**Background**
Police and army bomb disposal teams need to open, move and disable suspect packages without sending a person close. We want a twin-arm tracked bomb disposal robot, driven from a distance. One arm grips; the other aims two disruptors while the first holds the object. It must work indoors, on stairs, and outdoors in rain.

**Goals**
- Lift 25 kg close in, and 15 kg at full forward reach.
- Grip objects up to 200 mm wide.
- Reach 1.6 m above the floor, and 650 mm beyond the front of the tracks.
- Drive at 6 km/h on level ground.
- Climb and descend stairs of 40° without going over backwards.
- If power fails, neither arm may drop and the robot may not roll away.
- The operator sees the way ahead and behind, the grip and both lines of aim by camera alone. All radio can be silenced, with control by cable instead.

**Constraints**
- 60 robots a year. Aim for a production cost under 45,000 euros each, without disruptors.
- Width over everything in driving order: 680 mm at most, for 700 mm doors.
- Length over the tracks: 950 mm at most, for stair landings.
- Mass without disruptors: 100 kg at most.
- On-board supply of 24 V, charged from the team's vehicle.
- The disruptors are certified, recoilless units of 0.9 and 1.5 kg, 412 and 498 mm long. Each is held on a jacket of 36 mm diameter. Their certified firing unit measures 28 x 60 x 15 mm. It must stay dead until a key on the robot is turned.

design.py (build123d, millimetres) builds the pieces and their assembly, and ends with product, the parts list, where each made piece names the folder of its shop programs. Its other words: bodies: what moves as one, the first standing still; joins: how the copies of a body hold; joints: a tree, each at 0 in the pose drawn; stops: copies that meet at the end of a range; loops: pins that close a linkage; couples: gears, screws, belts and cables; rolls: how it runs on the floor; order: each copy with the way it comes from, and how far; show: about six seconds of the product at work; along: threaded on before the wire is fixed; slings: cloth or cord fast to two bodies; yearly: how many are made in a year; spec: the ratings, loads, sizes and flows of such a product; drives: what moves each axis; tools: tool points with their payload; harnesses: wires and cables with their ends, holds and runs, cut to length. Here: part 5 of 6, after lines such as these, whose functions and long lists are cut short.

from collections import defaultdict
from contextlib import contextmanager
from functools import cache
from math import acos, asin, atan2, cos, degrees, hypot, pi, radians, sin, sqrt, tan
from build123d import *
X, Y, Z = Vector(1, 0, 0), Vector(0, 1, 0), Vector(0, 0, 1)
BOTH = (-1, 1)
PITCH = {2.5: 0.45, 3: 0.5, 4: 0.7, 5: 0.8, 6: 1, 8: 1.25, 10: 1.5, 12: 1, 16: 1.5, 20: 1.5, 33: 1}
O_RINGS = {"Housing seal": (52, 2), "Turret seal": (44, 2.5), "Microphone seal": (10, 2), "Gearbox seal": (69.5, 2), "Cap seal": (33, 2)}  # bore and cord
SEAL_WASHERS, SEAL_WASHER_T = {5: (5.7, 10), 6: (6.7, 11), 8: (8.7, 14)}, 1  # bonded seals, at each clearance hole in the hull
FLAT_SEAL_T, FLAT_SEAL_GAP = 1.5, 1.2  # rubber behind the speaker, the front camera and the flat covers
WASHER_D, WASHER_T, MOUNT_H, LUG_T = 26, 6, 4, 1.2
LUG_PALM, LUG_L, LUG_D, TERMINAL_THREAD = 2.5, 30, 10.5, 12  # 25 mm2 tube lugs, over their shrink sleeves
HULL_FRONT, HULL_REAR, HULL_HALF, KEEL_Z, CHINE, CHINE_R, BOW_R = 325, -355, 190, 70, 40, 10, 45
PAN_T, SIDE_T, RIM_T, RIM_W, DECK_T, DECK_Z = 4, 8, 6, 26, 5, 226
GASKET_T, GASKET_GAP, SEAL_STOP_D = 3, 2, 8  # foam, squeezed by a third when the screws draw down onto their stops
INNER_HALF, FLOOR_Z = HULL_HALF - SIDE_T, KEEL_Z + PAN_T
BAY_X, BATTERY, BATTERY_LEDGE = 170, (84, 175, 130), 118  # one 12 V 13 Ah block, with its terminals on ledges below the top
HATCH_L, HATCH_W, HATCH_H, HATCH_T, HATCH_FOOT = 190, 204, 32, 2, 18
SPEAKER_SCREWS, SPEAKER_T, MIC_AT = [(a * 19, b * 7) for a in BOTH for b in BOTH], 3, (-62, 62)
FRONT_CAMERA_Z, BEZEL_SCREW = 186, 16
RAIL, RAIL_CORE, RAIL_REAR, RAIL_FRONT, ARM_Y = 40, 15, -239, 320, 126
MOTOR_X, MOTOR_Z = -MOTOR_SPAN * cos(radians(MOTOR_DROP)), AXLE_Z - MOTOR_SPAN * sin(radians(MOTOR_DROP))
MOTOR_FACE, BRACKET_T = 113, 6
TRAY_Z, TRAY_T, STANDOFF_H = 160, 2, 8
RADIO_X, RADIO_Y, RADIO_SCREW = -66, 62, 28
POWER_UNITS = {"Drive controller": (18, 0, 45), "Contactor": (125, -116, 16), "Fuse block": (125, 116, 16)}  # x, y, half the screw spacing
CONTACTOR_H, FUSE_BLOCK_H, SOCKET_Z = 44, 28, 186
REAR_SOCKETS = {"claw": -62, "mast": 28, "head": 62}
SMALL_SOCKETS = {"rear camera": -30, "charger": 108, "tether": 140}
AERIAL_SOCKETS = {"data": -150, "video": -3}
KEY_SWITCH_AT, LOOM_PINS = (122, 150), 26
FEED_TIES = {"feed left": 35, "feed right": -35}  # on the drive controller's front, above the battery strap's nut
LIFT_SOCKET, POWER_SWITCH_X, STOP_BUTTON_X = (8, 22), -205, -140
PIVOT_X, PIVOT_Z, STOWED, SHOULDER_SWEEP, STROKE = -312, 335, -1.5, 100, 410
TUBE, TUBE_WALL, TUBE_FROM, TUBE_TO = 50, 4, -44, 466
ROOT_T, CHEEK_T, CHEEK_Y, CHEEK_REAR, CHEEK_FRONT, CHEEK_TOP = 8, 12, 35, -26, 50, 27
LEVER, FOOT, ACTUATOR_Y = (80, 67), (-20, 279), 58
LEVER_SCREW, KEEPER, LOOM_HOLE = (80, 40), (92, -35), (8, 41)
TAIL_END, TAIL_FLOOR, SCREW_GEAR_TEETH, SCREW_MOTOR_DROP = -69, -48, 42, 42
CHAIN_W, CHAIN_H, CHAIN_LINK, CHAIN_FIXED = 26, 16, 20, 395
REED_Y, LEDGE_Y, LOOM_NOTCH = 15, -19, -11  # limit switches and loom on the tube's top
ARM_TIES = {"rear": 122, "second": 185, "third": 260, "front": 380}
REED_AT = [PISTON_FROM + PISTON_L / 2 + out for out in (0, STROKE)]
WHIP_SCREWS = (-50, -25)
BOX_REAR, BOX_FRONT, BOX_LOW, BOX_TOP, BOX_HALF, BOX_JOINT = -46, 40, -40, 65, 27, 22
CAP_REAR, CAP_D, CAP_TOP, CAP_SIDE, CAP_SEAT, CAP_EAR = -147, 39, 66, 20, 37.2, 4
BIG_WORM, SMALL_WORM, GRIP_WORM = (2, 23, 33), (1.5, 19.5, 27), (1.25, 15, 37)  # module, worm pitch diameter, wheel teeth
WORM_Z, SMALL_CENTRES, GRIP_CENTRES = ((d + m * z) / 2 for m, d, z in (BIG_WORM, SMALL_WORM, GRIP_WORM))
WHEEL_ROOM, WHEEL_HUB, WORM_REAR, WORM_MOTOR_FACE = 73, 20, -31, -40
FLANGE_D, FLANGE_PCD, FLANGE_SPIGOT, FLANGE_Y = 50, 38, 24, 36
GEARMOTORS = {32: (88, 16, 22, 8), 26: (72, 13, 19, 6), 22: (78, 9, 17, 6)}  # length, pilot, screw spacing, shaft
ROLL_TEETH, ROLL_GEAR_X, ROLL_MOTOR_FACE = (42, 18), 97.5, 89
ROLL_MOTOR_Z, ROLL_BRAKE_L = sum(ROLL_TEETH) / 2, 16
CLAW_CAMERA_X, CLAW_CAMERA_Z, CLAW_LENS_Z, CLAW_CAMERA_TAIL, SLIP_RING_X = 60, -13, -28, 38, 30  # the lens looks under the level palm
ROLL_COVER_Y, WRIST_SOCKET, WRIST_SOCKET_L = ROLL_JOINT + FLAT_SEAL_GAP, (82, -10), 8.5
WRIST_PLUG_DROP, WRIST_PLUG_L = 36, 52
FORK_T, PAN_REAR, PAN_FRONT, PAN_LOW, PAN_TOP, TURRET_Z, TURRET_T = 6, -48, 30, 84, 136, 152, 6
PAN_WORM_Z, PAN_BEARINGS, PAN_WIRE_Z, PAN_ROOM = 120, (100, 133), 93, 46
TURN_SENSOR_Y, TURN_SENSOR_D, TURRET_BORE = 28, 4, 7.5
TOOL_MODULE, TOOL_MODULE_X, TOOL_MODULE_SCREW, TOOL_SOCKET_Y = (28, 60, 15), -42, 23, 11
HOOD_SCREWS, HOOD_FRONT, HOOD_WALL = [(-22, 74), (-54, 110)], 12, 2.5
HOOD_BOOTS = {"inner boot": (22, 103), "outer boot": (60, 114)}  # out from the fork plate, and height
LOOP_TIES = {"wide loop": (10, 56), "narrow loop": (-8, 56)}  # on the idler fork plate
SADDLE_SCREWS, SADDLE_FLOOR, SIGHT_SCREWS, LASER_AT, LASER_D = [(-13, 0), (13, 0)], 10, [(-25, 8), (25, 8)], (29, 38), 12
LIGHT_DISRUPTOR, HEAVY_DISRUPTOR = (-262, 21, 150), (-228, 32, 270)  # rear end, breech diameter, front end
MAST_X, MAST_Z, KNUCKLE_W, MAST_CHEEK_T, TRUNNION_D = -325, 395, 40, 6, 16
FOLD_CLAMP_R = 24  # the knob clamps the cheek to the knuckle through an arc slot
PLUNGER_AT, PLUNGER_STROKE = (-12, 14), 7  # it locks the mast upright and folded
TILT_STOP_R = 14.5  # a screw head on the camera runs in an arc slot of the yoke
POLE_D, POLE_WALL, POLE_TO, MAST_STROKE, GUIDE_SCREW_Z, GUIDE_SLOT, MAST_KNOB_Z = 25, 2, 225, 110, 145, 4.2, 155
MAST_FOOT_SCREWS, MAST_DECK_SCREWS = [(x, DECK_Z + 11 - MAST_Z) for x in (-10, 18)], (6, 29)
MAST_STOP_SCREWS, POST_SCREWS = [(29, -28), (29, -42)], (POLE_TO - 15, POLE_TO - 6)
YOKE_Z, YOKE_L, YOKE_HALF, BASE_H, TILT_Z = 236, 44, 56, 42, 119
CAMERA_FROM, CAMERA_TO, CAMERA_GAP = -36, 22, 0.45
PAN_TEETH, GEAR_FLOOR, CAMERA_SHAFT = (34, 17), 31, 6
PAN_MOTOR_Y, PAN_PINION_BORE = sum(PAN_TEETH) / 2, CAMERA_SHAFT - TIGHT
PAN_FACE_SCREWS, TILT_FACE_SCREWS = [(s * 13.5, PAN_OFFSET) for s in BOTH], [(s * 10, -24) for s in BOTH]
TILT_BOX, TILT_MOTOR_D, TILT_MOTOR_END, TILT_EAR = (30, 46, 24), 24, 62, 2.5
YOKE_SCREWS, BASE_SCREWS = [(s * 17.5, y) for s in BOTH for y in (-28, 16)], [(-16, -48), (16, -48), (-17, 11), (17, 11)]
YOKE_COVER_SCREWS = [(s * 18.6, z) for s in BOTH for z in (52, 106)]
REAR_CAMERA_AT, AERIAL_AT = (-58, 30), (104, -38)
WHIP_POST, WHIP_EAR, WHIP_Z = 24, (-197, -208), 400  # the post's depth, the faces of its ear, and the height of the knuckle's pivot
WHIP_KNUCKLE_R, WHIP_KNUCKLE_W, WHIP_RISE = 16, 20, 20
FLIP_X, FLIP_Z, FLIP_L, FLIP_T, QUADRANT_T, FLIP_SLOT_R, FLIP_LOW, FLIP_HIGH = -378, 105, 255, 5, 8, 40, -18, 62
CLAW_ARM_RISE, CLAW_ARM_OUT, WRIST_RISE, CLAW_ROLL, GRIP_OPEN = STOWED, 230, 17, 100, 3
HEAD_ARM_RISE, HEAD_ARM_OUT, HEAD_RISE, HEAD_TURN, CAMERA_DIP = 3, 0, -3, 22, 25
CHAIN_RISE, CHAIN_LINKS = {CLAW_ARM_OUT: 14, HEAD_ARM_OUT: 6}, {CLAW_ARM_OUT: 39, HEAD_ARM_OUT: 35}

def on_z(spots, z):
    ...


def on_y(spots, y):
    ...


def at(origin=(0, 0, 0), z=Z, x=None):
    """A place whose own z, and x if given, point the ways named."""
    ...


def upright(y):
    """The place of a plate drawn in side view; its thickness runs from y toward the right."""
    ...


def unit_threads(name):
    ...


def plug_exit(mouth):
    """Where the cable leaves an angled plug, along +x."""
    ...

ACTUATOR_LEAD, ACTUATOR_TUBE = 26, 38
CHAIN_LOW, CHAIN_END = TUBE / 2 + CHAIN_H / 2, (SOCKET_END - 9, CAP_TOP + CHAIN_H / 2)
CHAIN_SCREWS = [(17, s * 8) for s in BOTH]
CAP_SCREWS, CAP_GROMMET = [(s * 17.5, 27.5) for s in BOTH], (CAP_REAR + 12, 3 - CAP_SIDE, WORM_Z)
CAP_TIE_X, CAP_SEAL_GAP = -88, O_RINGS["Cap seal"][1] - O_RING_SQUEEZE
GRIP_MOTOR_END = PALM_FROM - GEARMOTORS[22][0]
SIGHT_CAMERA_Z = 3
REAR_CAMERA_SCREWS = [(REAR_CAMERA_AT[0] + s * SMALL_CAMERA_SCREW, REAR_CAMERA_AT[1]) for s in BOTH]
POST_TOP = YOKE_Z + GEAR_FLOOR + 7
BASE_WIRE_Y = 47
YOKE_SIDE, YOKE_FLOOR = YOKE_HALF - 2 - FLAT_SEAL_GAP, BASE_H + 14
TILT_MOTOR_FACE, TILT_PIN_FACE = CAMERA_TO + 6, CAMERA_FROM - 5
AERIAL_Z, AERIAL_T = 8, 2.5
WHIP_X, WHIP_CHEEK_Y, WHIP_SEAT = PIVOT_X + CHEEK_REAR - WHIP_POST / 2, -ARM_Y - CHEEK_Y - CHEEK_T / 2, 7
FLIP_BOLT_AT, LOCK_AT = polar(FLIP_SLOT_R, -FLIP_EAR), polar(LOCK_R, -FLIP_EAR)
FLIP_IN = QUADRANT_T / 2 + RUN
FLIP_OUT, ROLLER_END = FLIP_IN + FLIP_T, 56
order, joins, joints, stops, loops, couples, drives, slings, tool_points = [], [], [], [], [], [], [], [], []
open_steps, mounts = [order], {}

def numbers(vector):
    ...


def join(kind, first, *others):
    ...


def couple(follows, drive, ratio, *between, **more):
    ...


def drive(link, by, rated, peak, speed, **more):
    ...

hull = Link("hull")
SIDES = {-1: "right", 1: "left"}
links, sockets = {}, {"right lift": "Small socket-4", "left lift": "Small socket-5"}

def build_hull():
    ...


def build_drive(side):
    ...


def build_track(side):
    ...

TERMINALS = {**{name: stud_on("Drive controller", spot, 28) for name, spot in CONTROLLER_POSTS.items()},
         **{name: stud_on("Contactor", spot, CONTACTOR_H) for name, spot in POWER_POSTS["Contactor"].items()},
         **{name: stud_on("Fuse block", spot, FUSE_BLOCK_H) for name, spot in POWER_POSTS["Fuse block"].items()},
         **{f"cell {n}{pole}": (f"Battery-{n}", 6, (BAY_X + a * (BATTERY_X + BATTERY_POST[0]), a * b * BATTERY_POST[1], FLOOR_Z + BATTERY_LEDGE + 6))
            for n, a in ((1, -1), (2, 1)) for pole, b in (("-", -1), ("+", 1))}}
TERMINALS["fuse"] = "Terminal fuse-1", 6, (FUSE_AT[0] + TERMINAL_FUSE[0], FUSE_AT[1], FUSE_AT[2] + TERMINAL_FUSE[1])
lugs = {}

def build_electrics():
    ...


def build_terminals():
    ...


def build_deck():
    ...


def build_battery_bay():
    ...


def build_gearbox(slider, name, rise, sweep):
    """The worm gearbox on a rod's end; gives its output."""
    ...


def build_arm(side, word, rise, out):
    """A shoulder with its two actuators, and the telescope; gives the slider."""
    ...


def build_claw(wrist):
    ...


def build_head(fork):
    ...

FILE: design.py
def build_mast():
    hinge = hull * Pos(MAST_X, 0, MAST_Z)
    mast = links["mast fold"] = hinge.joint("mast fold", axis=Y, range=[0, 90], after={"camera pan": 90, "mast plunger": PLUNGER_STROKE}, holds_by=["Plunger pin-1", "Knuckle-1"])
    pole = links["mast height"] = mast.joint("mast height", kind="slide", range=[0, MAST_STROKE], holds_by=["Height knob-1", "Mast pole-1"])
    yoke = links["camera pan"] = pole.joint("camera pan", Pos(0, 0, YOKE_Z))
    camera = links["camera tilt"] = yoke.joint("camera tilt", Pos(0, 0, TILT_Z) * Rot(0, CAMERA_DIP, 0), -Y, range=[CAMERA_DIP - 90, CAMERA_DIP + 90])
    outside = KNUCKLE_W / 2 + MAST_CHEEK_T
    with hull.group("mast hinge", Z):
        stop = hinge.put("Mast stop")
        knuckle = mast.put("Knuckle", way=-X)
        hinge.put("Mast cheek", upright(-KNUCKLE_W / 2), -Y)
        hinge.put("Rear camera", at((REAR_CAMERA_AT[0] + 19, -outside - 12, REAR_CAMERA_AT[1]), -X, -Z), -Y)
        hinge.screws("Button screw M3x12", on_y(REAR_CAMERA_SCREWS, -KNUCKLE_W / 2), Y)
        seated = hinge * at((PLUNGER_AT[0], -outside, PLUNGER_AT[1]), -Y)
        pin = seated.joint("mast plunger", kind="slide", range=[0, PLUNGER_STROKE], holds_by=["Plunger-1", "Plunger pin-1"])
        plunger = seated.unit("Plunger", "Plunger pin", pin, Z, 20)
        stops.extend({"joint": pin.body, "at": end, "between": plunger} for end in (0, PLUNGER_STROKE))
        hinge.put("Mast cheek", upright(outside), Y)
        hinge.screws("Button screw M5x16", on_y(MAST_STOP_SCREWS, outside), Y)
        mast.put("Fold knob", at((0, outside, -FOLD_CLAMP_R), Y), Y, 20)
    for s in BOTH:
        hinge.screws("Button screw M5x16", on_y(MAST_FOOT_SCREWS, s * outside), s * Y)
    tube = mast.put("Mast tube", way=Z)
    join("glue", tube, knuckle, mast.put("Mast collar", way=Z))
    inner = pole.put("Mast pole", way=Z, travel=170)
    guide, = mast.screws("Cap screw M4x10", [(20, 0, GUIDE_SCREW_Z)], X)
    mast.put("Height knob", at((-POLE_D / 2 - 16, 0, MAST_KNOB_Z), -X, Z), -X, 20)
    stops.extend({"joint": mast.body, "at": end, "between": [knuckle, stop]} for end in (0, 90))
    stops.extend({"joint": pole.body, "at": end, "between": [inner, other]} for end, other in ((0, knuckle), (MAST_STROKE, guide)))
    post = pole.put("Mast post", way=Z)
    join("glue", inner, post)
    pole.screws("Button screw M4x8", [(-POLE_D / 2, 0, z) for z in POST_SCREWS], -X)
    face = yoke * Pos(0, PAN_MOTOR_Y, GEAR_FLOOR - 4)
    rotor = face.joint("camera pan motor", Rot(0, 0, 180 / PAN_TEETH[1] - 90))
    with yoke.group("yoke base", Z):
        base = yoke.put("Yoke base")
        join("glue", post, yoke.bearing("6803", (0, 0, 5), -Z, base, pole), yoke.bearing("6803", (0, 0, GEAR_FLOOR - 5), Z, base, pole))
        motor = face.unit("Pan gearmotor", "Pan gearmotor shaft", rotor, -Z)
        face.screws("Button screw M3x10", on_z(PAN_FACE_SCREWS, 4), Z, 25)
        pinion = rotor.put("Pan pinion", Pos(0, 0, 5), Z)
        join("press", motor[1], pinion)
        yoke.put("Base cover", Pos(0, 0, -2), -Z)
        yoke.screws("Button screw M3x8", on_z(BASE_SCREWS, -2), -Z)
    sun = pole.put("Sun gear", Pos(0, 0, YOKE_Z + GEAR_FLOOR) * Rot(0, 0, 90), Z)
    join("press", post, sun)
    couple(rotor, yoke, PAN_TEETH[0] / PAN_TEETH[1], pinion, sun)
    drive(yoke, motor, 1, 1.8, 45)  # 0.6 N m x 34 / 17 x 0.9; the driver limits the gearbox to 1 N m
    ring = (pole * Pos(0, 0, POST_TOP - 19)).unit("Slip ring", "Slip ring rotor", yoke, Z, turn=Pos(0, 0, POST_TOP - 19 - YOKE_Z))
    join("glue", post, ring[0])
    frame = yoke.put("Yoke", way=Z)
    yoke.screws("Cap screw M3x20", on_z(YOKE_SCREWS, YOKE_FLOOR), Z)
    camera.put("Zoom camera", way=X, travel=100)
    peg, = camera.screws("Cap screw M4x6", [(0, CAMERA_FROM, -TILT_STOP_R)], -Y, 30)
    stops.extend({"joint": camera.body, "at": CAMERA_DIP + s * 90, "between": [peg, frame]} for s in BOTH)
    join("glue", frame, ring[1], yoke.put("Tilt pin", at((0, TILT_PIN_FACE, TILT_Z), Y), -Y, 30))
    face = yoke * at((0, TILT_MOTOR_FACE, TILT_Z), -Y, X)
    motor = face.unit("Tilt gearmotor", "Tilt gearmotor shaft", camera, -Z, turn=at((0, TILT_MOTOR_FACE, 0), -Y, X))
    join("press", "Zoom camera-1", motor[1])
    face.screws("Tapping screw 2.9x8", on_z(TILT_FACE_SCREWS, -TILT_EAR), -Z, 35)
    drive(camera, motor, 0.7, 1.2, 30)  # direct; the driver limits the peak, and the worm locks itself
    for s in BOTH:
        yoke.put("Yoke gasket", upright(s * (YOKE_SIDE + FLAT_SEAL_T / 2) + FLAT_SEAL_T / 2), s * Y, 20)
        yoke.put("Yoke cover", upright(s * (YOKE_HALF - 1) + 1), s * Y, 20)
        yoke.screws("Tapping screw 2.9x8", on_y(YOKE_COVER_SCREWS, s * YOKE_HALF), s * Y)


def build_flip_bar():
    flip = hull.joint("anti-flip bar", Pos(FLIP_X, 0, FLIP_Z) * upright(0) * Rot(0, 0, 180 - FLIP_HIGH), range=[0, FLIP_HIGH - FLIP_LOW],
                      after={"lock pin": 30}, holds_by=["Lock pin-1", "Quadrant-1"])
    with flip.group("anti-flip bar", X + Y, 110):
        axle = flip.put("Roller axle", Pos(FLIP_L, 0, 0))
        for s in BOTH:
            join("press", axle, flip.put("Flip bar", Pos(0, 0, FLIP_IN if s > 0 else -FLIP_OUT), s * Z))
            flip.joint(SIDES[-s] + " roller", at((FLIP_L, 0, 0), s * Z)).put("Roller", way=Z)
            flip.retain((FLIP_L, 0, s * ROLLER_END), s * Z)
    flip.put("Flip pin", way=Z, travel=25)
    flip.retain((0, 0, -FLIP_OUT), -Z)
    bolt, = flip.screws("Cap screw M8x30", [(*FLIP_BOLT_AT, FLIP_OUT)], Z)
    flip.screws("Lock nut M8", [(*FLIP_BOLT_AT, -FLIP_OUT)], -Z, 15)
    flip.joint("lock pin", at((*LOCK_AT, -FLIP_OUT), -Z), kind="slide", range=[0, 30], comes_out=True).put("Lock pin", way=Z, travel=30)  # its balls keep it in
    stops.append({"joint": "lock pin", "at": 0, "between": ["Lock pin-1", "Flip bar-1"]})
    stops.extend({"joint": flip.body, "at": end, "between": [bolt, "Quadrant-1"]} for end in (0, FLIP_HIGH - FLIP_LOW))


def build_cable_way(word, n, box):
    arm, tube = links[word + " shoulder"], f"Arm tube-{n}"
    join("glue", tube, *(arm.put("Reed switch", Pos(x, REED_Y + 3, TUBE / 2), Z, 40) for x in REED_AT))
    for name, x in ARM_TIES.items():
        arm.tie_mount(f"{word} {name}", tube, (x, LEDGE_Y, TUBE / 2), Z, X)
    if word == "claw":
        box.tie_mount("claw top", "Motor cap-1", (-70, 0, CAP_TOP), Z, X)
    box.tie_mount(word + " side", f"Motor cap-{n}", (CAP_TIE_X, -CAP_SIDE, WORM_Z), -Y, Z)
    feet = []
    for foot, screw in ((arm * Pos(CHAIN_FIXED, 0, TUBE / 2), "Cap screw M3x6"), (box * Pos(CHAIN_END[0], 0, CAP_TOP), "Tapping screw 2.9x8")):
        feet.append(foot.put("Chain foot", way=Z, travel=20))
        foot.screws(screw, on_z(CHAIN_SCREWS, 2.5), Z)
    chain = arm.put(word.title() + " energy chain", way=Z, travel=20)
    joins.extend([chain, foot, "snap"] for foot in feet)
    slings.append([chain, arm.body, box.body])


plugs = {}


def build_plugs():
    rear = [(name, "Loom", 20, y) for name, y in REAR_SOCKETS.items()] + [("rear camera", "Small", 12, SMALL_SOCKETS["rear camera"])]
    spots = [(name, kind, mouth, at((HULL_REAR, y, SOCKET_Z), -X, Z)) for name, kind, mouth, y in rear]
    spots += [(SIDES[s] + " lift", "Small", 12, at((LIFT_SOCKET[0], s * LIFT_SOCKET[1], DECK_Z), Z, s * Y)) for s in BOTH]
    for name, kind, mouth, place in spots:
        seated = hull * place
        plugs[name] = seated, seated.put(kind + " plug", way=Z, travel=14), mouth
    hull.screws("Dust cap", [(HULL_REAR, SMALL_SOCKETS[name], SOCKET_Z) for name in ("charger", "tether")], -X, 14)
    for s in BOTH:
        hull.tie_mount(SIDES[s] + " lift", "Deck-1", (40, s * 88, DECK_Z), Z, s * Y)
    hull.tie_mount("whip", "Cheek-1", (PIVOT_X - 10, WHIP_CHEEK_Y - CHEEK_T / 2, 280), -Y, Z)
    for name, x, z in (("video", -13, 275), ("rear camera", -13, 335)):
        hull.tie_mount(name, "Mast cheek-1", (MAST_X + x, -KNUCKLE_W / 2 - MAST_CHEEK_T, z), -Y, Z, path=[[0, -6, 0], [-60, 0, 0]])


def build_aerials():
    hinge = hull * Pos(MAST_X, 0, MAST_Z)
    astern = [-240, 0, 25]
    hinge.put("Aerial bracket", path=[[0, -1, 0], [0, 0, 120], [120, 0, 200]])
    hinge.screws("Button screw M5x16", on_y(MAST_STOP_SCREWS, -KNUCKLE_W / 2 - MAST_CHEEK_T - AERIAL_T), -Y, path=[[0, -18, 0], astern])
    hinge.screws("Video aerial", [(*AERIAL_AT, AERIAL_Z)], Z, 15)
    hinge.screws("Thin nut M8", [(*AERIAL_AT, AERIAL_Z - AERIAL_T)], -Z, 12, path=[[0, 0, -32], [0, -5, 0], astern])
    post = hull * Pos(WHIP_X, 0, 0)
    post.put("Whip bracket", way=-X)
    post.screws("Cap screw M5x16", [(WHIP_POST / 2 - WHIP_SEAT, WHIP_CHEEK_Y, PIVOT_Z + z) for z in WHIP_SCREWS], -X, 40)
    knuckle = post * at((0, WHIP_EAR[1], WHIP_Z), -Y, X)
    knuckle.put("Whip knuckle", way=Z)
    knuckle.put("Clamp knob", Pos(0, 0, WHIP_KNUCKLE_W), Z, 40)
    links["whip"] = knuckle * at((-WHIP_KNUCKLE_R, WHIP_RISE, WHIP_KNUCKLE_W / 2), -X)
    links["whip"].put("Whip aerial", way=Z, travel=15)


build_hull()
build_drive(-1)
build_drive(1)
build_electrics()
build_terminals()
build_deck()
build_battery_bay()
build_mast()
build_flip_bar()
build_claw(build_gearbox(build_arm(-1, "claw", CLAW_ARM_RISE, CLAW_ARM_OUT), "wrist", WRIST_RISE, (-90, 90)))
build_head(build_gearbox(build_arm(1, "head", HEAD_ARM_RISE, HEAD_ARM_OUT), "head tilt", HEAD_RISE, (-165, 15)))
build_cable_way("claw", 1, links["wrist gearbox"])
build_cable_way("head", 2, links["head tilt gearbox"])
build_aerials()
build_plugs()
build_track(-1)
build_track(1)

# ---------------------------------------------------------------- wiring
# Rails: BAT, 24 V from two 12 V 13 Ah blocks, with a 100 A fuse between them under the hatch. It feeds the contactor, and this the drive controller
#   (2 x 19 A rated, 2 x 51 A up a flight of stairs) and, through two self-resetting 15 A breakers, the driver boards. A self-resetting 5 A breaker feeds
#   the control board, where the power switch makes +24V, and converters make +12V (3 A; six cameras and the lasers take 1.53), +12V_RADIO (1 A; the
#   radios take 0.5) and +5V (1 A: logic; each driver board makes its own, which also feeds its sensors).
#   The power switch's lamp lies between its switched terminal, which also feeds the stop button, and its third, on GND: control board J2, "Deck switches".
# Branches: each camera, each arm's sensors, the roll brake and the arming line leave their board through a self-resetting fuse of their own, which trips
#   by 1.5 A, under the 1.6 A of AWG28. Pictures run in 75 ohm coax, and the bus to the head in a screened twisted pair.
# Stop: the stop button breaks RUN, which feeds the contactor's coil, all three brake coils and the key switch; the processor can drop the coils too.
#   What the motors return after that passes the open contactor by the bypass diode, and a suppressor on each board clips the edge. Before the processor
#   closes the contactor, RUN charges its far side through 22 ohms: control board J3, "Signal loom".
# Radio silence: each radio has its own supply switch, off at rest, and a link in the tether's plug holds both off. The tether carries data.
# Track motors: drive controller, "Right motor" and "Left motor". Their brakes: control board J4 and J5, "Rear loom". Roll brake: J8, "Rear loom", "Claw arm", "Roll housing".
# Shoulder actuators and their potentiometers: driver channels M1 and M2, LIFT1 and LIFT2, "lift". Telescope M3, wrist or head tilt M4, roll or turret M5,
#   grip M6, sensors, claw and sight cameras, lasers: "Rear loom", then "Claw arm" or "Head arm". Camera pan and tilt: M7 of each board, "Mast".
#   Roll, its brake and the grip enter the sealed roll housing by the plug under it.
# Limits: two reeds give END on each telescope, and its motor the COUNT from there; PITCH and TURN are absolute angles. Grip and camera tilt run onto their stops at the driver's current limit.
# Disruptors: each plugs into its own isolated output of the certified tool module on the turret. That takes its commands from the bus, and is dead
#   until the key switch in the rear wall passes RUN on as ARMED: control board J14, "Rear loom", "Head arm".
# Hatch and deck lift 170 mm on their leads, which then unplug.

harnesses = []
FREE = {
    "Battery link": [45], "Battery plus": [145], "Battery minus": [135], "Contactor feed": [106, 73, 125], "Controller feed": [70], "Right motor": [135, 130, 120],
    "Left motor": [135, 120, 130], "Supply loom": [180, 80, 195, 85, 140, 95, 150, 150],
    "Signal loom": [90, 130, 360, 185, 170, 47, 45, 110, 80, 45, 55, 45, 75, 100, 220, 80], "Hatch leads": [240, 195, 115], "Deck switches": [230, 48, 42],
    "Rear loom": [75, 84, 55, 60, 60, 65, 65, 45, 60, 55, 70, 70, 85, 100, 70, 80, 105, 90, 90, 90, 90, 115, 80], "Data pigtail": [270, 215],
    "Data aerial lead": [160, 195], "Video pigtail": [270, 170], "Video aerial lead": [140, 190], "Rear camera": [140, 105], "Claw lift tail": [250, 75],
    "Claw lift": [65, 165, 130], "Head lift tail": [250, 75], "Head lift": [65, 130, 165],
    "Claw arm": [270, 75, 73, 64, 77, 122, 160, 780, 60, 115, 115, 65, 155, 200, 285, 39, 250, 55], "Roll housing": [75, 85, 45], "Grip motor": [26],
    "Head arm": [285, 70, 73, 64, 77, 122, 160, 700, 65, 115, 115, 65, 150, 200, 265, 175, 175, 225, 158, 29, 60, 130, 36, 55, 55], "Light disruptor lead": [170],
    "Heavy disruptor lead": [135], "Laser 1": [27], "Laser 2": [27], "Laser 3": [27], "Laser 4": [27], "Mast": [600], "Camera head": [75, 50, 158],
}


def pair(net, gauge, amps):
    return [(net + "A", f"AWG{gauge} flex red", amps), (net + "B", f"AWG{gauge} flex black", amps)]


def fine(nets, amps=0.3, gauge=28):
    colours = {"+12V": "orange", "+5V": "red", "GND": "grey"}
    return [(net, f"AWG{gauge} flex {colours.get(net.split('_')[0], ('yellow', 'white', 'blue', 'green')[k % 4])}", amps) for k, net in enumerate(nets.split())]


SCREENED = {1: ("75 ohm micro coax, torsion robot cable", 1.2), 2: ("2x0.08 screened twisted pair, PTFE torsion robot cable", 1.6)}  # by their cores: kind, diameter


def screened(nets):
    """The cores of one cable, and its screen, which has a pin of its own."""
    return [(net, colour, 0.02) for net, colour in zip(nets.split(), ("white", "blue"))] + [("GND", "screen", 0.02)]


DRIVER_PLUGS = {"J1": [("+24V", "AWG14 silicone red", 14), ("GND", "AWG14 silicone black", 14)], "J2": fine("GND BUS_A BUS_B ADDRESS", 0.05),
                "J3": pair("M1", 22, 3) + pair("M2", 22, 3) + fine("+5V_LIFT GND LIFT1 LIFT2", 0.01),
                "J4": pair("M3", 24, 2.5) + pair("M4", 22, 2.5) + pair("M5", 26, 1.1) + pair("M6", 26, 1) + fine("END GND COUNT +5V_ARM GND PITCH", 0.01),
                "J5": pair("M7", 28, 0.2) + fine("TURN", 0.01)}
CONTROL_PLUGS = {"J1": [("BAT", "AWG22 silicone red", 2.5), ("GND", "AWG22 silicone black", 2.5)], "J2": fine("BAT +24V GND RUN", 2.5, 22),
                 "J3": fine("RUN COIL PRECHARGE", 0.2, 24) + fine("DRIVE_TX DRIVE_RX GND", 0.01), "J4": fine("RUN BRAKE", 0.45, 22), "J5": fine("RUN BRAKE", 0.45, 22),
                 "J6": fine("GND BUS_A BUS_B GND>ADDRESS", 0.05), "J7": fine("GND BUS_A BUS_B +5V>ADDRESS", 0.05),
                 "J8": fine("+12V_CLAW GND") + screened("VID_CLAW") + fine("RUN_ROLL ROLL", 0.1),
                 "J9": fine("+12V_RIGHT GND LASER", 0.45) + screened("VID_RIGHT") + fine("+12V_LEFT") + screened("VID_LEFT"),
                 "J10": fine("+12V_MAST GND ZOOM", 0.45) + screened("VID_MAST"),
                 "J11": fine("+12V_REAR GND") + screened("VID_REAR") + fine("CHARGE GND", 2.5, 22),
                 "J12": fine("+12V_FRONT GND") + screened("VID_FRONT") + fine("SPEAKER_A SPEAKER_B MIC GND"),
                 "J13": fine("+12V_DATA GND RADIO_TX RADIO_RX VOICE +12V_VIDEO GND AUDIO") + screened("VIDEO"),
                 "J14": fine("RUN_TOOL GND") + screened("BUS_A BUS_B"),
                 "J15": fine("TETHER_A TETHER_B TETHER_AUDIO TETHER_VOICE SILENT GND", 0.05) + screened("TETHER_VIDEO")}
# No two sockets on the control board take the same plug, but for the two brakes', which are wired alike; none takes a driver board's, but for the bus.
CONTROL_HOUSINGS = {"J1": ("Micro-Fit", 2), "J2": ("Micro-Fit", 4), "J3": ("XH", 6), "J4": ("XH", 2), "J5": ("XH", 2), "J6": ("XH", 4), "J7": ("PH", 4), "J8": ("PH", 6),
                    "J9": ("PH", 8), "J10": ("PH", 5), "J11": ("XH", 7), "J12": ("XH", 8), "J13": ("XH", 10), "J14": ("PH", 7), "J15": ("PH", 9)}
ARM_CORES, TOOL_CORES = DRIVER_PLUGS["J4"], fine("ARMED") + CONTROL_PLUGS["J14"][1:]


class Harness:
    """Ends, holds, runs and wires; FREE gives the length between each two stations of its runs."""

    def __init__(self, name, after=None):
        self.lengths = iter(FREE.get(name, ()))
        self.ends, self.holds, self.runs, self.wires, self.cables = {}, {}, [], [], []
        harnesses.append({"name": name, **({"after": after} if after else {}),
                          "ends": self.ends, "holds": self.holds, "runs": self.runs, "wires": self.wires, "cables": self.cables})

    def end(self, key, link, on, spot, out, by="lead", row=None, **more):
        self.ends[key] = {"on": on, "by": by, "at": link.point(*spot), "out": link.way(out), **({"row": link.way(row)} if row else {}), **more}

    def motor(self, key, link, on, spot, out, row=Y, pins=2):
        self.end(key, link, on, spot, out, f"JST XH {pins}", row, fitted_in_place=True, keyed="length", after=on)

    def board(self, key, copy, ref):
        self.ends[key] = {"board": copy, "ref": ref, "keyed": "housing and pin count; left and right by colour"}

    def lug(self, stud, out):
        copy, d, (x, y, z) = TERMINALS[stud]
        self.end(stud, hull, copy, (x, y, z), out, f"ring M{d}", Z)

    def tube_lug(self, stud):
        (copy, d, _), (seated, lug) = TERMINALS[stud], lugs[stud]
        self.end(stud, seated, copy, (LUG_L, 0, LUG_D / 2 - 0.5), X, f"ring M{d}", Z, drawn=lug, mm2=25)

    def socket(self, name):
        """The solder cups of a socket in the rear wall."""
        self.end(name, hull, sockets[name], (HULL_REAR + 13, (REAR_SOCKETS | SMALL_SOCKETS)[name], SOCKET_Z), X, "solder", Y, pitch=0.9)

    def plug(self, name, pins, **more):
        seated, copy, mouth = plugs[name]
        self.end("plug", seated, sockets[name], plug_exit(mouth), X, f"{'M23' if mouth == 20 else 'M12'} {pins}", drawn=copy, keyed="insert coding", fitted_in_place=True, **more)

    def hatch_plug(self, out, other):
        """One half of the inline pair that lies on the rear battery."""
        self.ends["hatch plug"] = {"by": "JST SM 4", "at": [BAY_X - 70, 0, FLOOR_Z + BATTERY[2] + 8], "out": numbers(out), "row": numbers(X), "mates": other + ".hatch plug"}

    def hold(self, key, link, spot, along, **by):
        self.holds[key] = {**by, "at": link.point(*spot), "along": link.way(along)}

    def tie(self, d, *names):
        for name in names:
            self.hold(name, mounts[name][0], (0, 0, MOUNT_H + d / 2), X, tie=mounts[name][1])

    def run(self, first, *via, cover="sleeve", **how):
        stations, fresh = [first], True
        for item in via:
            stations += [next(self.lengths, 0), item] if fresh else [item]
            fresh = isinstance(item, str)
        self.runs.append({"via": stations, **({"cover": cover} if cover else {}), **how})

    def fan(self, hold, *ends):
        for end in ends:
            self.run(hold, end, cover="twisted")

    def connect(self, a, pin_a, b, pin_b, cores):
        """Cores of (net, wire, amps) on pins that count up from pin_a and pin_b."""
        inside = []
        for k, (net, wire, amps) in enumerate(cores):
            if wire.startswith("AWG"):
                self.wires.append([net, f"{a}.{pin_a + k}", f"{b}.{pin_b + k}", wire, amps])
            else:
                inside.append([net, str(pin_a + k), str(pin_b + k), wire, amps])
            if wire == "screen":
                kind, d = SCREENED[len(inside) - 1]
                self.cables.append({"kind": kind, "d": d, "from": a, "to": b, "cores": inside})
                inside = []

    def share(self, a, cores, *parts, first=1):
        """Deals the cores of end a out to parts of (end, its first pin, count)."""
        done = 0
        for b, pin, count in parts:
            self.connect(a, first + done, b, pin, cores[done:done + count])
            done += count

    def coax(self, *via):
        self.run(*via, cover=None)
        self.cables.append({"kind": "RG316 coax", "d": 2.5, "from": via[0], "to": via[-1], "amps": 0.1})


INSIDE, CONTROL, DRIVERS = "Terminal fuse-1", "Control board-1", {-1: "Driver board-1", 1: "Driver board-2"}


def wire_power():
    for name, net, a, b, via in (
            ("Battery link", "MID", "fuse", "cell 2-", []),
            ("Battery plus", "BAT", "cell 2+", "bus in", [[226, 124, 170], [205, 120, 125]]),
            ("Battery minus", "GND", "cell 1-", "minus", [[48, 78, 180], [44, 88, 138]]),
            ("Contactor feed", "BAT", "bus out", "live", [[57, 94, 102], *FEED_TIES, [59, -106, 106]]),
            ("Controller feed", "SWITCHED", "switched", "plus", [])):
        cable = Harness(name, INSIDE)
        cable.tube_lug(a)
        cable.tube_lug(b)
        cable.tie(8.5, *(hold for hold in via if isinstance(hold, str)))
        cable.run(a, *via, b, cover=None)
        cable.connect(a, 1, b, 1, [(net, f"AWG4 silicone {'black' if net == 'GND' else 'red'}", 102)])
    for s, word in SIDES.items():
        leads, tie = Harness(word.title() + " motor", INSIDE), "motor " + word
        leads.end("motor", hull, f"Drive motor-{(s + 3) // 2}", (MOTOR_X - 150, s * (MOTOR_FACE - 75), MOTOR_Z), -s * Y, row=Z)
        leads.tie(12, tie)
        leads.run("motor", [MOTOR_X - 125, s * 14, 105], tie)
        for pin, (pole, colour) in enumerate((("+", "red"), ("-", "black")), 1):
            leads.lug(word + pole, -X)
            leads.run(tie, [-50, s * 22, 100], word + pole, cover=None)
            leads.connect("motor", pin, word + pole, 1, [(word.upper() + pole, "AWG8 silicone " + colour, 51)])
    loom = Harness("Supply loom", INSIDE)
    for key, unit, height, plug in (("fuses", "Fuse block", FUSE_BLOCK_H, "Mini-Fit 2x1"), ("switched", "Contactor", CONTACTOR_H, "Mega-Fit 2x1")):
        x, y, _ = POWER_UNITS[unit]
        loom.end(key, hull, unit + "-1", (x - 26, y, FLOOR_Z + height - 10), -X, plug, Y, keyed="length")
    loom.lug("return", -Y)
    loom.board("control", CONTROL, "J1")
    loom.tie(10, "supply")
    loom.tie(2.3, "supply left")
    loom.tie(7.9, "supply right")
    loom.run("supply", [-8, 40, 160], [-12, 85, 105], "supply left", "fuses")
    loom.run("supply", [-6, -20, 160], [-14, -80, 110], "supply right", "switched")
    loom.run("supply", [25, -12, 150], "return")
    loom.run("supply", [-100, 14, 195], "control", cover="twisted")
    loom.wires += [[net, a, b, wire, amps] for (net, wire, amps), a, b in zip(CONTROL_PLUGS["J1"], ("fuses.1", "return.1"), ("control.1", "control.2"))]
    for pin, (s, word) in enumerate(SIDES.items(), 1):
        plus, minus = DRIVER_PLUGS["J1"]
        loom.board(word, DRIVERS[s], "J1")
        loom.run("supply", [-95, s * 45, 203], word, cover="twisted")
        loom.connect("switched", pin, word, 1, [plus])
        loom.connect("return", 1, word, 2, [minus])

def wire_signals():
    loom = Harness("Signal loom", INSIDE)
    for key, ref in (("drive", "J3"), ("right bus", "J6"), ("left bus", "J7"), ("front", "J12"), ("radios", "J13")):
        loom.board(key, CONTROL, ref)
    for s, radio in ((-1, "Data radio"), (1, "Video transmitter")):
        loom.board(SIDES[s], DRIVERS[s], "J2")
        loom.end(radio, hull, radio + "-1", (RADIO_X - 12, s * RADIO_Y, TRAY_Z + TRAY_T + 18), Z, "JST XH 5", Y, keyed="length")
        loom.connect(SIDES[s] + " bus", 1, SIDES[s], 1, CONTROL_PLUGS["J6" if s < 0 else "J7"])
    (cx, cy, _), (dx, _, _) = POWER_UNITS["Contactor"], POWER_UNITS["Drive controller"]
    loom.end("coil", hull, "Contactor-1", (cx - 26, cy, FLOOR_Z + 18), -X, "JST PH 3", Y)
    loom.end("controller", hull, "Drive controller-1", (dx - 26, 0, FLOOR_Z + 28), Z, "JST XH 3", Y)
    loom.end("camera", hull, "Front camera-1", (HULL_FRONT - PAN_T - FLAT_SEAL_GAP - 30, 0, FRONT_CAMERA_Z), -X, row=Y)
    loom.hatch_plug(-Y, "Hatch leads")
    loom.tie(5, "signal right", "signal left")
    loom.tie(4, "signal front")
    loom.tie(2.4, "front camera")
    loom.run("signal left", "signal right", [-100, -62, 188], [-80, -24, 188], "signal front", [40, -60, 172], [90, -102, 165], [160, -108, 150], "front camera", [275, -60, 150], "camera")
    loom.run("signal front", [55, -32, 205], [88, -34, 213], "hatch plug")
    loom.fan("signal left", "drive", "left bus", "left")
    loom.run("signal left", [-102, 56, 180], [-90, 62, 200], "Video transmitter", cover="twisted")
    loom.fan("signal right", "right bus", "right", "Data radio")
    loom.run("signal right", [-102, -30, 180], [-112, -24, 198], "front", cover="twisted")
    loom.run("signal right", [-103, -26, 180], [-120, -16, 202], "radios", cover="twisted")
    loom.run("signal front", [-5, -45, 150], [10, -85, 100], [60, -112, 92], "coil", cover="twisted")
    loom.fan("signal front", "controller")
    loom.share("drive", CONTROL_PLUGS["J3"], ("coil", 1, 3), ("controller", 1, 3))
    loom.share("front", CONTROL_PLUGS["J12"], ("camera", 1, 4), ("hatch plug", 1, 4))
    loom.share("radios", CONTROL_PLUGS["J13"], ("Data radio", 1, 5), ("Video transmitter", 1, 5))


def wire_lids():
    lid, leads = DECK_Z + GASKET_GAP + HATCH_H, Harness("Hatch leads", INSIDE)
    leads.hatch_plug(Y, "Signal loom")
    leads.end("speaker", hull, "Speaker-1", (BAY_X + HATCH_L / 2 + FLAT_SEAL_GAP, 0, lid - HATCH_H / 2), -X, "solder", Y)
    leads.end("microphone", hull, "Microphone-1", (BAY_X + MIC_AT[0], MIC_AT[1], lid - 9), -Z, "solder", X)
    leads.tie(2.4, "hatch")
    leads.run("hatch plug", [105, 38, 234], [150, 45, 246], [185, 10, 246], [150, -28, 250], "hatch")
    leads.run("hatch", [170, -50, 250], [235, -25, 246], "speaker", cover="twisted")
    leads.fan("hatch", "microphone")
    leads.share("hatch plug", CONTROL_PLUGS["J12"][4:], ("speaker", 1, 2), ("microphone", 1, 2))
    leads = Harness("Deck switches", INSIDE)
    leads.board("board", CONTROL, "J2")
    for s, piece, x in ((1, "Power switch", POWER_SWITCH_X), (-1, "Stop button", STOP_BUTTON_X)):
        leads.end(piece, hull, piece + "-1", (x + 8 * s, 0, DECK_Z - 16), s * X, "solder", Y)
    leads.tie(4, "switches")
    leads.run("board", [-90, 10, 205], [-70, -20, 207], [-110, -45, 207], [-160, -58, 210], "switches")
    leads.fan("switches", "Power switch", "Stop button")
    leads.share("board", CONTROL_PLUGS["J2"], ("Power switch", 1, 3), ("Stop button", 2, 1))
    leads.connect("Power switch", 2, "Stop button", 1, CONTROL_PLUGS["J2"][1:2])


def wire_rear():
    loom = Harness("Rear loom", INSIDE)
    for key, ref in (("right coil", "J4"), ("left coil", "J5"), ("claw video", "J8"), ("head video", "J9"), ("mast video", "J10"), ("outlets", "J11"), ("tool", "J14"), ("line", "J15")):
        loom.board(key, CONTROL, ref)
    for name in REAR_SOCKETS | SMALL_SOCKETS:
        loom.socket(name)
    loom.end("key", hull, "Key switch-1", (HULL_REAR + 20, *KEY_SWITCH_AT), X, "solder", Y)
    loom.tie(5, "rear right", "rear middle", "rear left")
    loom.run("rear right", "rear middle", "rear left")
    for s, word in SIDES.items():
        loom.board(word + " arm", DRIVERS[s], "J4")
        loom.board(word + " mast", DRIVERS[s], "J5")
        loom.end(word + " brake", hull, f"Drive motor-{(s + 3) // 2}", (MOTOR_X - 200, s * (MOTOR_FACE - 38), MOTOR_Z + 20), -X, row=Y)
        loom.fan("rear " + word, word + " arm", word + " mast")
        loom.run("rear " + word, word + " brake")  # sleeved, as it passes the tray's edge
        loom.fan("rear " + word, word + " coil")
        loom.connect(word + " coil", 1, word + " brake", 1, CONTROL_PLUGS["J4"])
        loom.connect(word + " mast", 1, "mast", 2 + s, DRIVER_PLUGS["J5"][:2])
    loom.fan("rear right", "claw", "claw video")
    loom.fan("rear middle", "rear camera")
    loom.fan("rear left", "mast", "head", "charger", "tether", "line")
    loom.run("rear middle", [-286, -32, 180], [-270, -38, 198], "outlets", cover="twisted")
    for end, x, y in (("head video", -274, 34), ("mast video", -266, 38), ("tool", -277, 14)):
        loom.run("rear left", [-288, 50, 178], [x, y, 196], end, cover="twisted")
    loom.run("rear left", [-312, 100, 165], "key", cover="twisted")
    loom.connect("tool", 1, "key", 1, CONTROL_PLUGS["J14"][:1])
    loom.connect("key", 2, "head", 22, TOOL_CORES[:1])
    loom.connect("tool", 2, "head", 23, TOOL_CORES[1:])
    loom.connect("right arm", 1, "claw", 1, ARM_CORES)
    loom.connect("left arm", 1, "head", 1, ARM_CORES[:6])
    loom.connect("left arm", 9, "head", 7, ARM_CORES[8:])
    loom.connect("left mast", 3, "head", 21, DRIVER_PLUGS["J5"][2:])
    loom.connect("claw video", 1, "claw", 15, CONTROL_PLUGS["J8"])
    loom.connect("head video", 1, "head", 13, CONTROL_PLUGS["J9"])
    loom.connect("mast video", 1, "mast", 5, CONTROL_PLUGS["J10"])
    loom.share("outlets", CONTROL_PLUGS["J11"], ("rear camera", 1, 4), ("charger", 1, 2))
    loom.connect("line", 1, "tether", 1, CONTROL_PLUGS["J15"])


def wire_aerials():
    for s, name, radio in ((-1, "data", "Data radio-1"), (1, "video", "Video transmitter-1")):
        y, inner = AERIAL_SOCKETS[name], Harness(name.title() + " pigtail", INSIDE)
        inner.end("radio", hull, radio, (RADIO_X + 30, s * RADIO_Y, TRAY_Z + TRAY_T + 9), X, "SMA")
        inner.end("wall", hull, sockets[name], (HULL_REAR + 13, y, SOCKET_Z), X, "SMA")
        inner.tie(2.5, name + " pigtail")
        inner.coax("radio", [0, s * 80, 190], [-70, s * 80, 205], [-130, s * 54, 198], name + " pigtail", [-280, s * 52, 192], "wall")
        outer = Harness(name.title() + " aerial lead")
        outer.end("wall", hull, sockets[name], (HULL_REAR - 13, y, SOCKET_Z), -X, "SMA", fitted_in_place=True)
        if s < 0:
            outer.end("aerial", links["whip"], "Whip aerial-1", (0, 0, -9), -Z)
            outer.tie(2.5, "whip")
            outer.coax("wall", [-398, -165, 215], [-340, -182, 245], "whip", [-318, -205, 335], [-305, -218, 395], [-330, -218, WHIP_Z + WHIP_RISE], "aerial")
        else:
            outer.end("aerial", hull, "Video aerial-1", (MAST_X + AERIAL_AT[0], AERIAL_AT[1], MAST_Z + AERIAL_Z - 9), -Z)
            outer.tie(2.5, "video")
            outer.coax("wall", [-400, -10, 215], [-360, -32, 245], "video", "aerial")
    lead = Harness("Rear camera")
    lead.plug("rear camera", 4)
    lead.end("camera", hull, "Rear camera-1", (MAST_X + REAR_CAMERA_AT[0] + 19, -KNUCKLE_W / 2 - MAST_CHEEK_T - 12, MAST_Z + REAR_CAMERA_AT[1]), X, row=Y)
    lead.tie(2.4, "rear camera")
    lead.run("plug", "rear camera", [-347, -40, 405], "camera")
    lead.connect("plug", 1, "camera", 1, CONTROL_PLUGS["J11"][:4])


def wire_lift(side, word):
    name, tie = SIDES[side] + " lift", "lift " + SIDES[side]
    inner = Harness(word.title() + " lift tail", INSIDE)
    inner.board("board", DRIVERS[side], "J3")
    inner.end("socket", hull, sockets[name], (LIFT_SOCKET[0], side * LIFT_SOCKET[1], DECK_Z - 13), -Z, "solder", X, pitch=1.6)
    inner.tie(4, tie)
    inner.run("board", *([x, side * y, 206] for x, y in ((-95, 85), (-70, 40), (-38, 55), (-25, 105), (2, 108))), tie, [8, side * 40, 196], "socket")
    inner.connect("board", 1, "socket", 1, DRIVER_PLUGS["J3"])
    outer = Harness(word.title() + " lift")
    outer.plug(name, 8, amps=6)  # Y-coded: four contacts of 6 A, four for signals
    outer.tie(4, name)
    outer.run("plug", name)
    for s in BOTH:
        y = side * ARM_Y + s * ACTUATOR_Y
        outer.end(SIDES[s], links[f"{word} {SIDES[s]} actuator"], f"Actuator case-{side + (s + 5) // 2}", (ACTUATOR_LEAD, 0, 15), -Z, row=Y)
        outer.run(name, [40, side * 99, 262], [35, (y + side * 100) / 2, 280], SIDES[s])
        outer.connect("plug", 5, SIDES[s], 3, DRIVER_PLUGS["J3"][4:6])
    outer.share("plug", DRIVER_PLUGS["J3"], ("right", 1, 2), ("left", 1, 2))
    outer.share("plug", DRIVER_PLUGS["J3"][6:], ("right", 5, 1), ("left", 5, 1), first=7)


def arm_loom(word, n, box, sensor, out, limit_pin):
    """From the plug through the energy chain to the gearbox, with the telescope's motor and limit switches."""
    arm, side, top = links[word + " shoulder"], 2 * n - 3, TUBE / 2
    loom = Harness(word.title() + " arm")
    rear, *middle, front = (f"{word} {name}" for name in ARM_TIES)
    loom.plug(word, LOOM_PINS)
    loom.end("telescope", arm, f"Telescope gearmotor-{n}", (TUBE_FROM + GEARMOTORS[32][0], 0, -SCREW_MOTOR_DROP), X, row=Z)
    loom.motor("worm", box, f"Worm gearmotor-{n}", (WORM_MOTOR_FACE - GEARMOTORS[32][0], 0, WORM_Z), -X)
    for k, key in enumerate(("in", "out")):
        loom.end(key, arm, f"Reed switch-{2 * n - 1 + k}", (REED_AT[k] + 11, REED_Y + 3, top + 2.5), X, row=Y)
    loom.end("pitch", sensor, f"Pitch sensor-{n}", (11, 0, 2.5), X, row=Y)
    loom.hold("root", arm, (LOOM_HOLE[0], -side * (top + ROOT_T / 2), LOOM_HOLE[1]), side * Y, by=f"Loom grommet-{n}")
    loom.hold("fork", arm, (52, LEDGE_Y + 1, top + 5), X)
    back = (-1, 0, tan(radians(CHAIN_RISE[out])))
    loom.hold("foot", arm, (CHAIN_FIXED + 2, 0, CHAIN_LOW), back, by=f"Chain foot-{2 * n - 1}")
    loom.hold("box", box, (CHAIN_END[0] + 2, 0, CHAIN_END[1]), back, by=f"Chain foot-{2 * n}")
    loom.tie(6, rear, *middle, front, word + " side")
    loom.run("plug", [-388, side * 60, 330], [-335, side * 64, 382], "root", arm.point(26, -4, top + 12), "fork", rear, *middle, front,
             arm.point(430, -24, top + 7), arm.point(445, -10, top + 7), "foot")
    loom.run("foot", "box", chain=True)
    loom.run("box", box.point(CAP_TIE_X, -14, CAP_TOP + 7), word + " side")
    loom.run(word + " side", box.point(-108, -CAP_SIDE - 16, 20), box.point(*(Vector(CAP_GROMMET) - 12 * Y)), box.point(*CAP_GROMMET), "worm")
    loom.run("box", box.point(-84, 16, CAP_TOP + 3), box.point(-58, CAP_SIDE + 5, 45), box.point(-40, BOX_HALF + 3, 25), "pitch", cover="twisted")
    loom.run("fork", arm.point(30, 4, top + 2), "in", cover="twisted")
    loom.run(front, arm.point(445, -18, top + 2), arm.point(455, 6, top + 2), "out", cover="twisted")
    loom.run(rear, arm.point(142, -top - 4, 5), arm.point(122, -14, -46), arm.point(85, 0, -50), "telescope")
    loom.share("plug", ARM_CORES, ("telescope", 1, 2), ("worm", 1, 2))
    loom.share("plug", ARM_CORES[8:], ("in", 1, 2), ("telescope", 3, 1), ("pitch", 1, 3), first=limit_pin)
    loom.connect("plug", limit_pin, "out", 1, ARM_CORES[8:10])
    loom.connect("plug", limit_pin + 3, "telescope", 4, ARM_CORES[11:13])
    return loom


def wire_claw():
    box, case, palm, inlet = (links[name] for name in ("wrist gearbox", "roll housing", "claw roll", "wrist socket"))
    loom = arm_loom("claw", 1, box, links["wrist sensor"], CLAW_ARM_OUT, 9)
    loom.end("wrist", inlet, "Wrist socket-1", (WRIST_PLUG_L, 0, WRIST_PLUG_DROP), X, "M12 8", drawn="Wrist plug-1", fitted_in_place=True)
    loom.end("camera", case, "Claw camera-1", (CLAW_CAMERA_X - CLAW_CAMERA_TAIL, ROLL_COVER_Y + 23, CLAW_CAMERA_Z), -X, row=Y)
    loom.tie(2.4, "claw top", "claw camera")
    loom.run("claw side", box.point(-75, -38, -5), box.point(-50, -25, -48), box.point(-10, 35, -62), "wrist", cover="conduit 5")
    loom.run("box", "claw top")
    loom.run("claw top", box.point(-35, 25, 95), box.point(-55, 95, 70), box.point(-55, 105, 10), "claw camera")
    loom.run("claw camera", "camera")
    loom.connect("plug", 5, "wrist", 1, ARM_CORES[4:8])
    loom.share("plug", CONTROL_PLUGS["J8"], ("camera", 1, 4), ("wrist", 5, 2), first=15)
    tail = Harness("Roll housing", "@claw slip ring")
    tail.end("socket", inlet, "Wrist socket-1", (0, 0, -WRIST_SOCKET_L), -Z, row=X, pitch=1.2)
    tail.motor("roll", case, "Roll gearmotor-1", (ROLL_MOTOR_FACE - GEARMOTORS[26][0] - ROLL_BRAKE_L, 0, ROLL_MOTOR_Z), -X, pins=4)
    tail.end("ring", case, "Slip ring-2", (SLIP_RING_X, 0, 0), -X, "solder", Z, after="Slip ring-2")
    tail.tie(3, "roll floor")
    tail.run("socket", case.point(70, -17, -13), case.point(50, -10, -18), "roll floor", cover=None)
    tail.run("roll floor", case.point(-8, 0, -8), case.point(-15, 0, 18), "roll", cover="twisted")
    tail.run("roll floor", case.point(8, 0, -8), "ring", cover="twisted")
    tail.share("socket", ARM_CORES[4:8] + CONTROL_PLUGS["J8"][4:], ("roll", 1, 2), ("ring", 1, 2), ("roll", 3, 2))
    lead = Harness("Grip motor", "@claw slip ring")
    lead.end("ring", palm, "Slip ring rotor-2", (SLIP_RING_X + 26, 0, 0), X, row=Y)
    lead.motor("motor", palm * Rot(30, 0, 0), "Grip gearmotor-1", (GRIP_MOTOR_END, 0, 0), -X)
    lead.fan("ring", "motor")
    lead.connect("ring", 1, "motor", 1, ARM_CORES[6:8])


def wire_head():
    box, fork, turret, outside = links["head tilt gearbox"], links["head tilt"], links["head rotation"], FLANGE_Y + FORK_T
    loom = arm_loom("head", 2, box, links["head tilt sensor"], HEAD_ARM_OUT, 7)
    loom.motor("motor", fork, "Turret gearmotor-1", (-SMALL_CENTRES, outside + GEARMOTORS[22][0], PAN_WORM_Z), Y, Z)
    loom.tie(8, *LOOP_TIES)
    loom.tie(2.8, "turret")
    loom.run("head side", box.point(-88, -52, -5), box.point(-45, -72, -38), fork.point(12, -62, -10), "wide loop", cover="grey conduit 6")
    loom.run("head side", box.point(-72, -48, 15), box.point(-42, -60, -5), fork.point(-12, -54, 15), "narrow loop", cover="grey conduit 4")
    for n, (boot, (out, z)) in enumerate(HOOD_BOOTS.items(), 1):
        loom.hold(boot, fork, (HOOD_FRONT + 5, outside + out, z), -X, by=f"Hood boot-{n}")
    loom.run("wide loop", fork.point(32, -44, 84), fork.point(48, 0, 90), fork.point(52, outside + 8, 98), "inner boot")
    loom.run("narrow loop", fork.point(15, -54, 94), fork.point(50, -20, 100), fork.point(62, outside + 30, 110), "outer boot")
    loom.hold("bung", turret, (0, 0, TURRET_Z + 2), Z, by="Turret bung-1")
    loom.run("inner boot", fork.point(-4, outside + 12, PAN_WIRE_Z), fork.point(0, FLANGE_Y, PAN_WIRE_Z), fork.point(0, 8, PAN_WIRE_Z), fork.point(0, 0, PAN_BEARINGS[0] + 4), "bung", cover=None)
    loom.run("bung", turret.point(4, 0, TURRET_Z + 13), "turret", cover=None)
    loom.run("outer boot", fork.point(-3, outside + 74, PAN_WORM_Z), "motor", cover="twisted")
    loom.end("turn", fork, "Turret sensor-1", (0, TURN_SENSOR_Y, PAN_TOP - 2), -Z, "solder", X, pitch=0.9, after="Turret sensor-1")
    loom.run("outer boot", fork.point(-4, outside + 40, 106), fork.point(1, FLANGE_Y, PAN_WIRE_Z + 1), fork.point(0, TURN_SENSOR_Y, PAN_WIRE_Z + 8), "turn", cover=None)
    module = links["tool module"]
    loom.end("tool", module, "Tool module-1", (TOOL_MODULE[0] / 2, 0, 9), X, "solder", Y, pitch=0.9)
    loom.run("bung", "tool", cover="twisted")
    loom.connect("plug", 5, "motor", 1, ARM_CORES[4:6])
    loom.connect("pitch", 1, "turn", 1, ARM_CORES[11:13])
    loom.share("plug", CONTROL_PLUGS["J9"], ("right", 1, 5), ("left", 1, 1), ("left", 4, 2), first=13)
    loom.connect("right", 2, "left", 2, CONTROL_PLUGS["J9"][1:3])
    loom.connect("plug", 21, "turn", 3, DRIVER_PLUGS["J5"][2:])
    loom.connect("plug", 22, "tool", 1, TOOL_CORES)
    for s, word, (rear, _, _) in ((-1, "Light", LIGHT_DISRUPTOR), (1, "Heavy", HEAVY_DISRUPTOR)):
        lead = Harness(word + " disruptor lead")
        lead.end("module", module, "Tool module-1", (-TOOL_MODULE[0] / 2, s * TOOL_SOCKET_Y, TOOL_MODULE[2] / 2), -X, "M8 3" if s < 0 else "M8 4", Y)
        lead.end("breech", links[SIDES[s] + " barrel"], word + " disruptor-1", (0, -16.5, rear + 20), Z - 0.6 * Y, row=X)
        lead.run("module", "breech", cover=None)
        lead.cables.append({"kind": "2x0.25 screened cable", "d": 4.7, "from": "module", "to": "breech",
                            "cores": [[f"{word.upper()}_{pole}", pin, pin, colour, 1] for pole, pin, colour in (("A", "1", "brown"), ("B", "2", "blue"))]})
    for n, (s, word) in enumerate(SIDES.items(), 1):
        sight, camera = links[word + " sight"], f"Sight camera-{n}"
        loom.end(word, sight, camera, (-17 * s, SIGHT_CAMERA_Z, 32), -s * X, "solder", Y)
        loom.run("turret", word)
        for k, b in enumerate(BOTH):
            lead = Harness(f"Laser {2 * n - 1 + k}")
            lead.end("laser", sight, f"Laser-{2 * n - 1 + k}", (b * LASER_AT[0], LASER_AT[1] - 8.5, 15), -Y, row=Z)
            lead.end("camera", sight, camera, (17 * b, SIGHT_CAMERA_Z + 6, 15), b * X, "solder", Z)
            lead.run("laser", "camera")
            lead.connect("laser", 1, "camera", 1, fine(f"+12V_{word.upper()} LASER", 0.05))


def wire_mast():
    mast, pole, yoke, camera = (links[name] for name in ("mast fold", "mast height", "camera pan", "camera tilt"))
    cores = pair("PAN", 28, 0.2) + pair("TILT", 28, 0.2) + CONTROL_PLUGS["J10"]
    loom = Harness("Mast")
    loom.plug("mast", LOOM_PINS)
    loom.end("ring", pole, "Slip ring-1", (0, 0, POST_TOP - 19), -Z, row=Y, pitch=0.8)
    loom.run("plug", [-400, 26, 300], [-372, 8, 320], [-345, 0, 270], mast.point(0, 0, -40), pole.point(0, 0, 100), "ring")
    loom.connect("plug", 1, "ring", 1, cores)
    head = Harness("Camera head", "Tilt gearmotor-1")
    head.end("ring", yoke, "Slip ring rotor-1", (0, 0, BASE_H + 3), Z, row=X, pitch=0.8)
    head.end("pan", yoke, "Pan gearmotor-1", (0, BASE_WIRE_Y, GEAR_FLOOR - 4), Z, "solder", X, after="Pan gearmotor-1")
    head.end("tilt", yoke, "Tilt gearmotor-1", (0, TILT_MOTOR_FACE + TILT_BOX[2] / 2, TILT_Z - TILT_MOTOR_END), -Z, "solder", X)
    head.end("camera", camera, "Zoom camera-1", (0, CAMERA_FROM + 24, 0), -Y, "solder", X, pitch=1.2)
    head.run("ring", yoke.point(5, 25, BASE_H + 7), yoke.point(4, BASE_WIRE_Y - 3, BASE_H + 6), yoke.point(0, BASE_WIRE_Y, BASE_H), "pan", cover=None)
    head.run("ring", yoke.point(-3, 25, BASE_H + 6), "tilt", cover=None)
    head.run("ring", yoke.point(0, -36, BASE_H + 8), yoke.point(0, -48, 75), yoke.point(0, -49, TILT_Z - 8), yoke.point(0, TILT_PIN_FACE, TILT_Z), "camera", cover=None)
    head.share("ring", cores, ("pan", 1, 2), ("tilt", 1, 2), ("camera", 1, 5))


wire_power()
wire_signals()
wire_lids()
wire_rear()
wire_aerials()
wire_lift(-1, "claw")
wire_lift(1, "head")
wire_claw()
wire_head()
wire_mast()

# ---------------------------------------------------------------- pieces

BLACK, ANODISED, RUBBER, NYLON = "#1d1e21 paint", "#1d1e21 anodised", "#3a3b3c rubber", "#202124 plastic"
MADE = {
    ("aluminium 5052-H32", BLACK): "Hull pan, Hull side, Hull rim, Battery tray, Quadrant, Keel rib, Jack lug, Deck, Hatch, Hatch corner, Hatch angle",
    ("aluminium 5052-H32", "aluminium"): "Board tray",
    ("aluminium 6063-T6", "aluminium"): "Rail",
    ("aluminium 6061-T6", ANODISED): "Bumper, Camera bezel, Rail cap, Axle housing, Wheel hub, Skid bracket, Cheek, Cheek spacer, Right root plate, Left root plate, Arm tube, Lever block, Keeper, "
                                     "Foot block, Tail block, Tail cover, Arm rod, Gearbox housing, Gearbox cover, Roll housing, Roll cover, Roll retainer, "
                                     "Palm base, Palm nose, Knuckle post, Drive fork plate, Idler fork plate, Fork spacer, Turret housing, Turret lid, "
                                     "Turret plate, Saddle, Clamp cap, Sight plate, Mast foot, Mast stop, Mast cheek, Knuckle, Mast tube, Mast collar, Mast pole, "
                                     "Yoke base, Base cover, Yoke cover, Flip bar, Whip bracket, Whip knuckle",
    ("aluminium 6061-T6", "aluminium"): "Tray post, Sprocket spacer, Roll spacer, Roll motor plate",
    ("aluminium 7075-T6", ANODISED): "Palm plate, Inner link, Outer link, Thrust plug",
    ("aluminium 7075-T6", "#b08a48 anodised"): "Fingertip",
    ("mild steel S235", "zinc steel"): "Motor bracket, Bracket clamp, Guide strip",
    ("steel C45", BLACK): "Track guide",
    ("free-cutting steel 11SMnPb30", "blackened steel"): "Bearing spacer",
    ("structural steel S355", BLACK): "Aerial bracket",
    ("alloy steel 42CrMo4", "zinc steel"): "End axle, Middle axle, Actuator pin, Output shaft, Spindle, Roller axle, Palm pin",
    ("alloy steel 42CrMo4", "blackened steel"): "Screw gear, Spindle gear, Roll pinion",
    ("case-hardening steel 16MnCr5", "steel"): "Big worm, Small worm, Grip worm",
    ("stainless steel 303", "stainless steel"): "End washer, Shoulder pin, Tip pin, Turret shaft, Mast post, Flip pin",
    ("phosphor bronze", "bronze"): "Shoulder bush, Nose bush, Worm bush, Pinion bush, Thrust sleeve, Tilt pin",
    ("brass C360", "brass"): "Sun gear, Pan pinion",
    ("acetal (POM)", NYLON): "Chain shoe, Piston, Slide pad, Roller",
    ("HDPE", NYLON): "Track skid",
    ("PA12", NYLON): "Motor cap, Slip ring holder, Rotor cup, Motor hood, Yoke, Gear guard",
    ("rubber NR", RUBBER): "Track, Finger pad",
    ("rubber EPDM", "black rubber"): "Camera gasket, Speaker gasket, Roll gasket, Yoke gasket",
    ("foam", "black foam"): "Deck gasket, Hatch gasket",
    ("FR4", "green plastic"): "Driver board, Control board",
}


def threads(d, spots, way, depth, male=False):
    return [{"male": male, "d": d, "pitch": PITCH[d], "from": numbers(p), "to": numbers(Vector(p) + way * depth)} for p in spots]


def stud(d, length):
    return threads(d, [(0, 0, 0)], -Z, length, True)


def unit_fixings(name, studs, height):
    """The tapped feet and the terminal studs of a power unit."""
    return threads(5, unit_threads(name), Z, 10) + threads(5, on_z(studs, height + 6), -Z, TERMINAL_THREAD)


def bought(name, grams, finish=BLACK, material="aluminium", threads=()):
    return {"bought": name, "grams": grams, "finish": finish, "material": material, **({"threads": threads} if threads else {})}


def gearmotor(piece, name, grams, d=None, screws=(), finish="steel"):
    face = threads(3, on_z([(0, s * GEARMOTORS[d][2] / 2) for s in BOTH] if d else screws, 0), -Z, 7)
    return {piece: bought(name, grams, finish, "steel", face), piece + " shaft": bought(name, round(0.03 * grams), "steel", "steel")}


ACTUATOR = "linear actuator 24 V 3 A, 2500 N at 8 mm/s, 150 mm stroke, self-locking, IP66, with limit switches and potentiometer"
DRIVE_MOTOR = "right-angle gear motor 24 V 450 W 20:1 with spring-applied brake"
WHEEL, LEAD_SCREW, SLIP_RING = "pneumatic wheel 4.10/3.50-4, 250 mm", "lead screw Tr12x3 with round bronze nut", "capsule slip ring 12.4 mm, 12 x 2 A"
PLUNGER, ELBOW = "spring-loaded indexing plunger M10, 6 mm pin", "sealed angled plug M12, 8 pins, with cable gland"
# Deep-groove bearings are sealed (2RS), with C3 clearance. Screws and plain nuts go in with thread locker, which also seals the threads that pierce the hull.
BOUGHT = {
    "Tyre": bought(WHEEL, 950, RUBBER, "rubber"), "Wheel rim": bought(WHEEL, 480, material="steel"),
    "Sprocket": bought("sprocket ISO 606 06B-1, 20 teeth, 20 mm keyed bore", 135, "steel", "steel"),
    "Axle chain": bought("roller chain ISO 606 06B-1, 743 mm", 300, "blackened steel", "steel"),
    "Motor chain": bought("roller chain ISO 606 06B-1, 381 mm", 155, "blackened steel", "steel"),
    "Skid sleeve": bought("spacer sleeve 6.2 x 8 x 4", 0.6, "stainless steel", "stainless steel"),
    # A gear maker hobs the bronze wheels to suit the worms, with radial feed.
    **{piece: bought(f"throated worm wheel CuSn12, module {m}, {z} teeth, for a {d} mm worm, finished bore", grams, "bronze", "bronze", tapped)
       for piece, (m, d, z), grams, tapped in (("Big worm wheel", BIG_WORM, 500, ()), ("Finger wheel", GRIP_WORM, 180, ()),
                                               ("Turret wheel", SMALL_WORM, 150, threads(4, [(-12, 0, 8.5)], X, 4.5)))},
    "Shaft seal": bought("radial shaft seal 25x42x7", 10, "black rubber", "rubber NBR"),
    "Bearing shim": bought("shim rings DIN 988 20x28, picked to measure in steps of 0.05", 0.5, "steel", "steel"),
    **{f"Sealing washer M{d}": bought(f"bonded sealing washer M{d}, {bore} x {outer} x {SEAL_WASHER_T}", 0.5, "stainless steel", "stainless steel") for d, (bore, outer) in SEAL_WASHERS.items()},
    "Rod wiper": bought("rod wiper 35x42x4", 3, "black rubber", "rubber NBR"),
    **{seal: {"bought": f"ORING {bore}x{cord}"} for seal, (bore, cord) in O_RINGS.items()},
    "Track cord": bought("endless woven aramid belt 80 x 1.5 x 1897", 275, RUBBER, "aramid fabric"),
    **{piece: bought(f"peelable laminated shim 20 x {length}", round(0.08 * length, 1), "stainless steel", "stainless steel") for piece, length in (("Tail shim", 18), ("Nose shim", 40))},
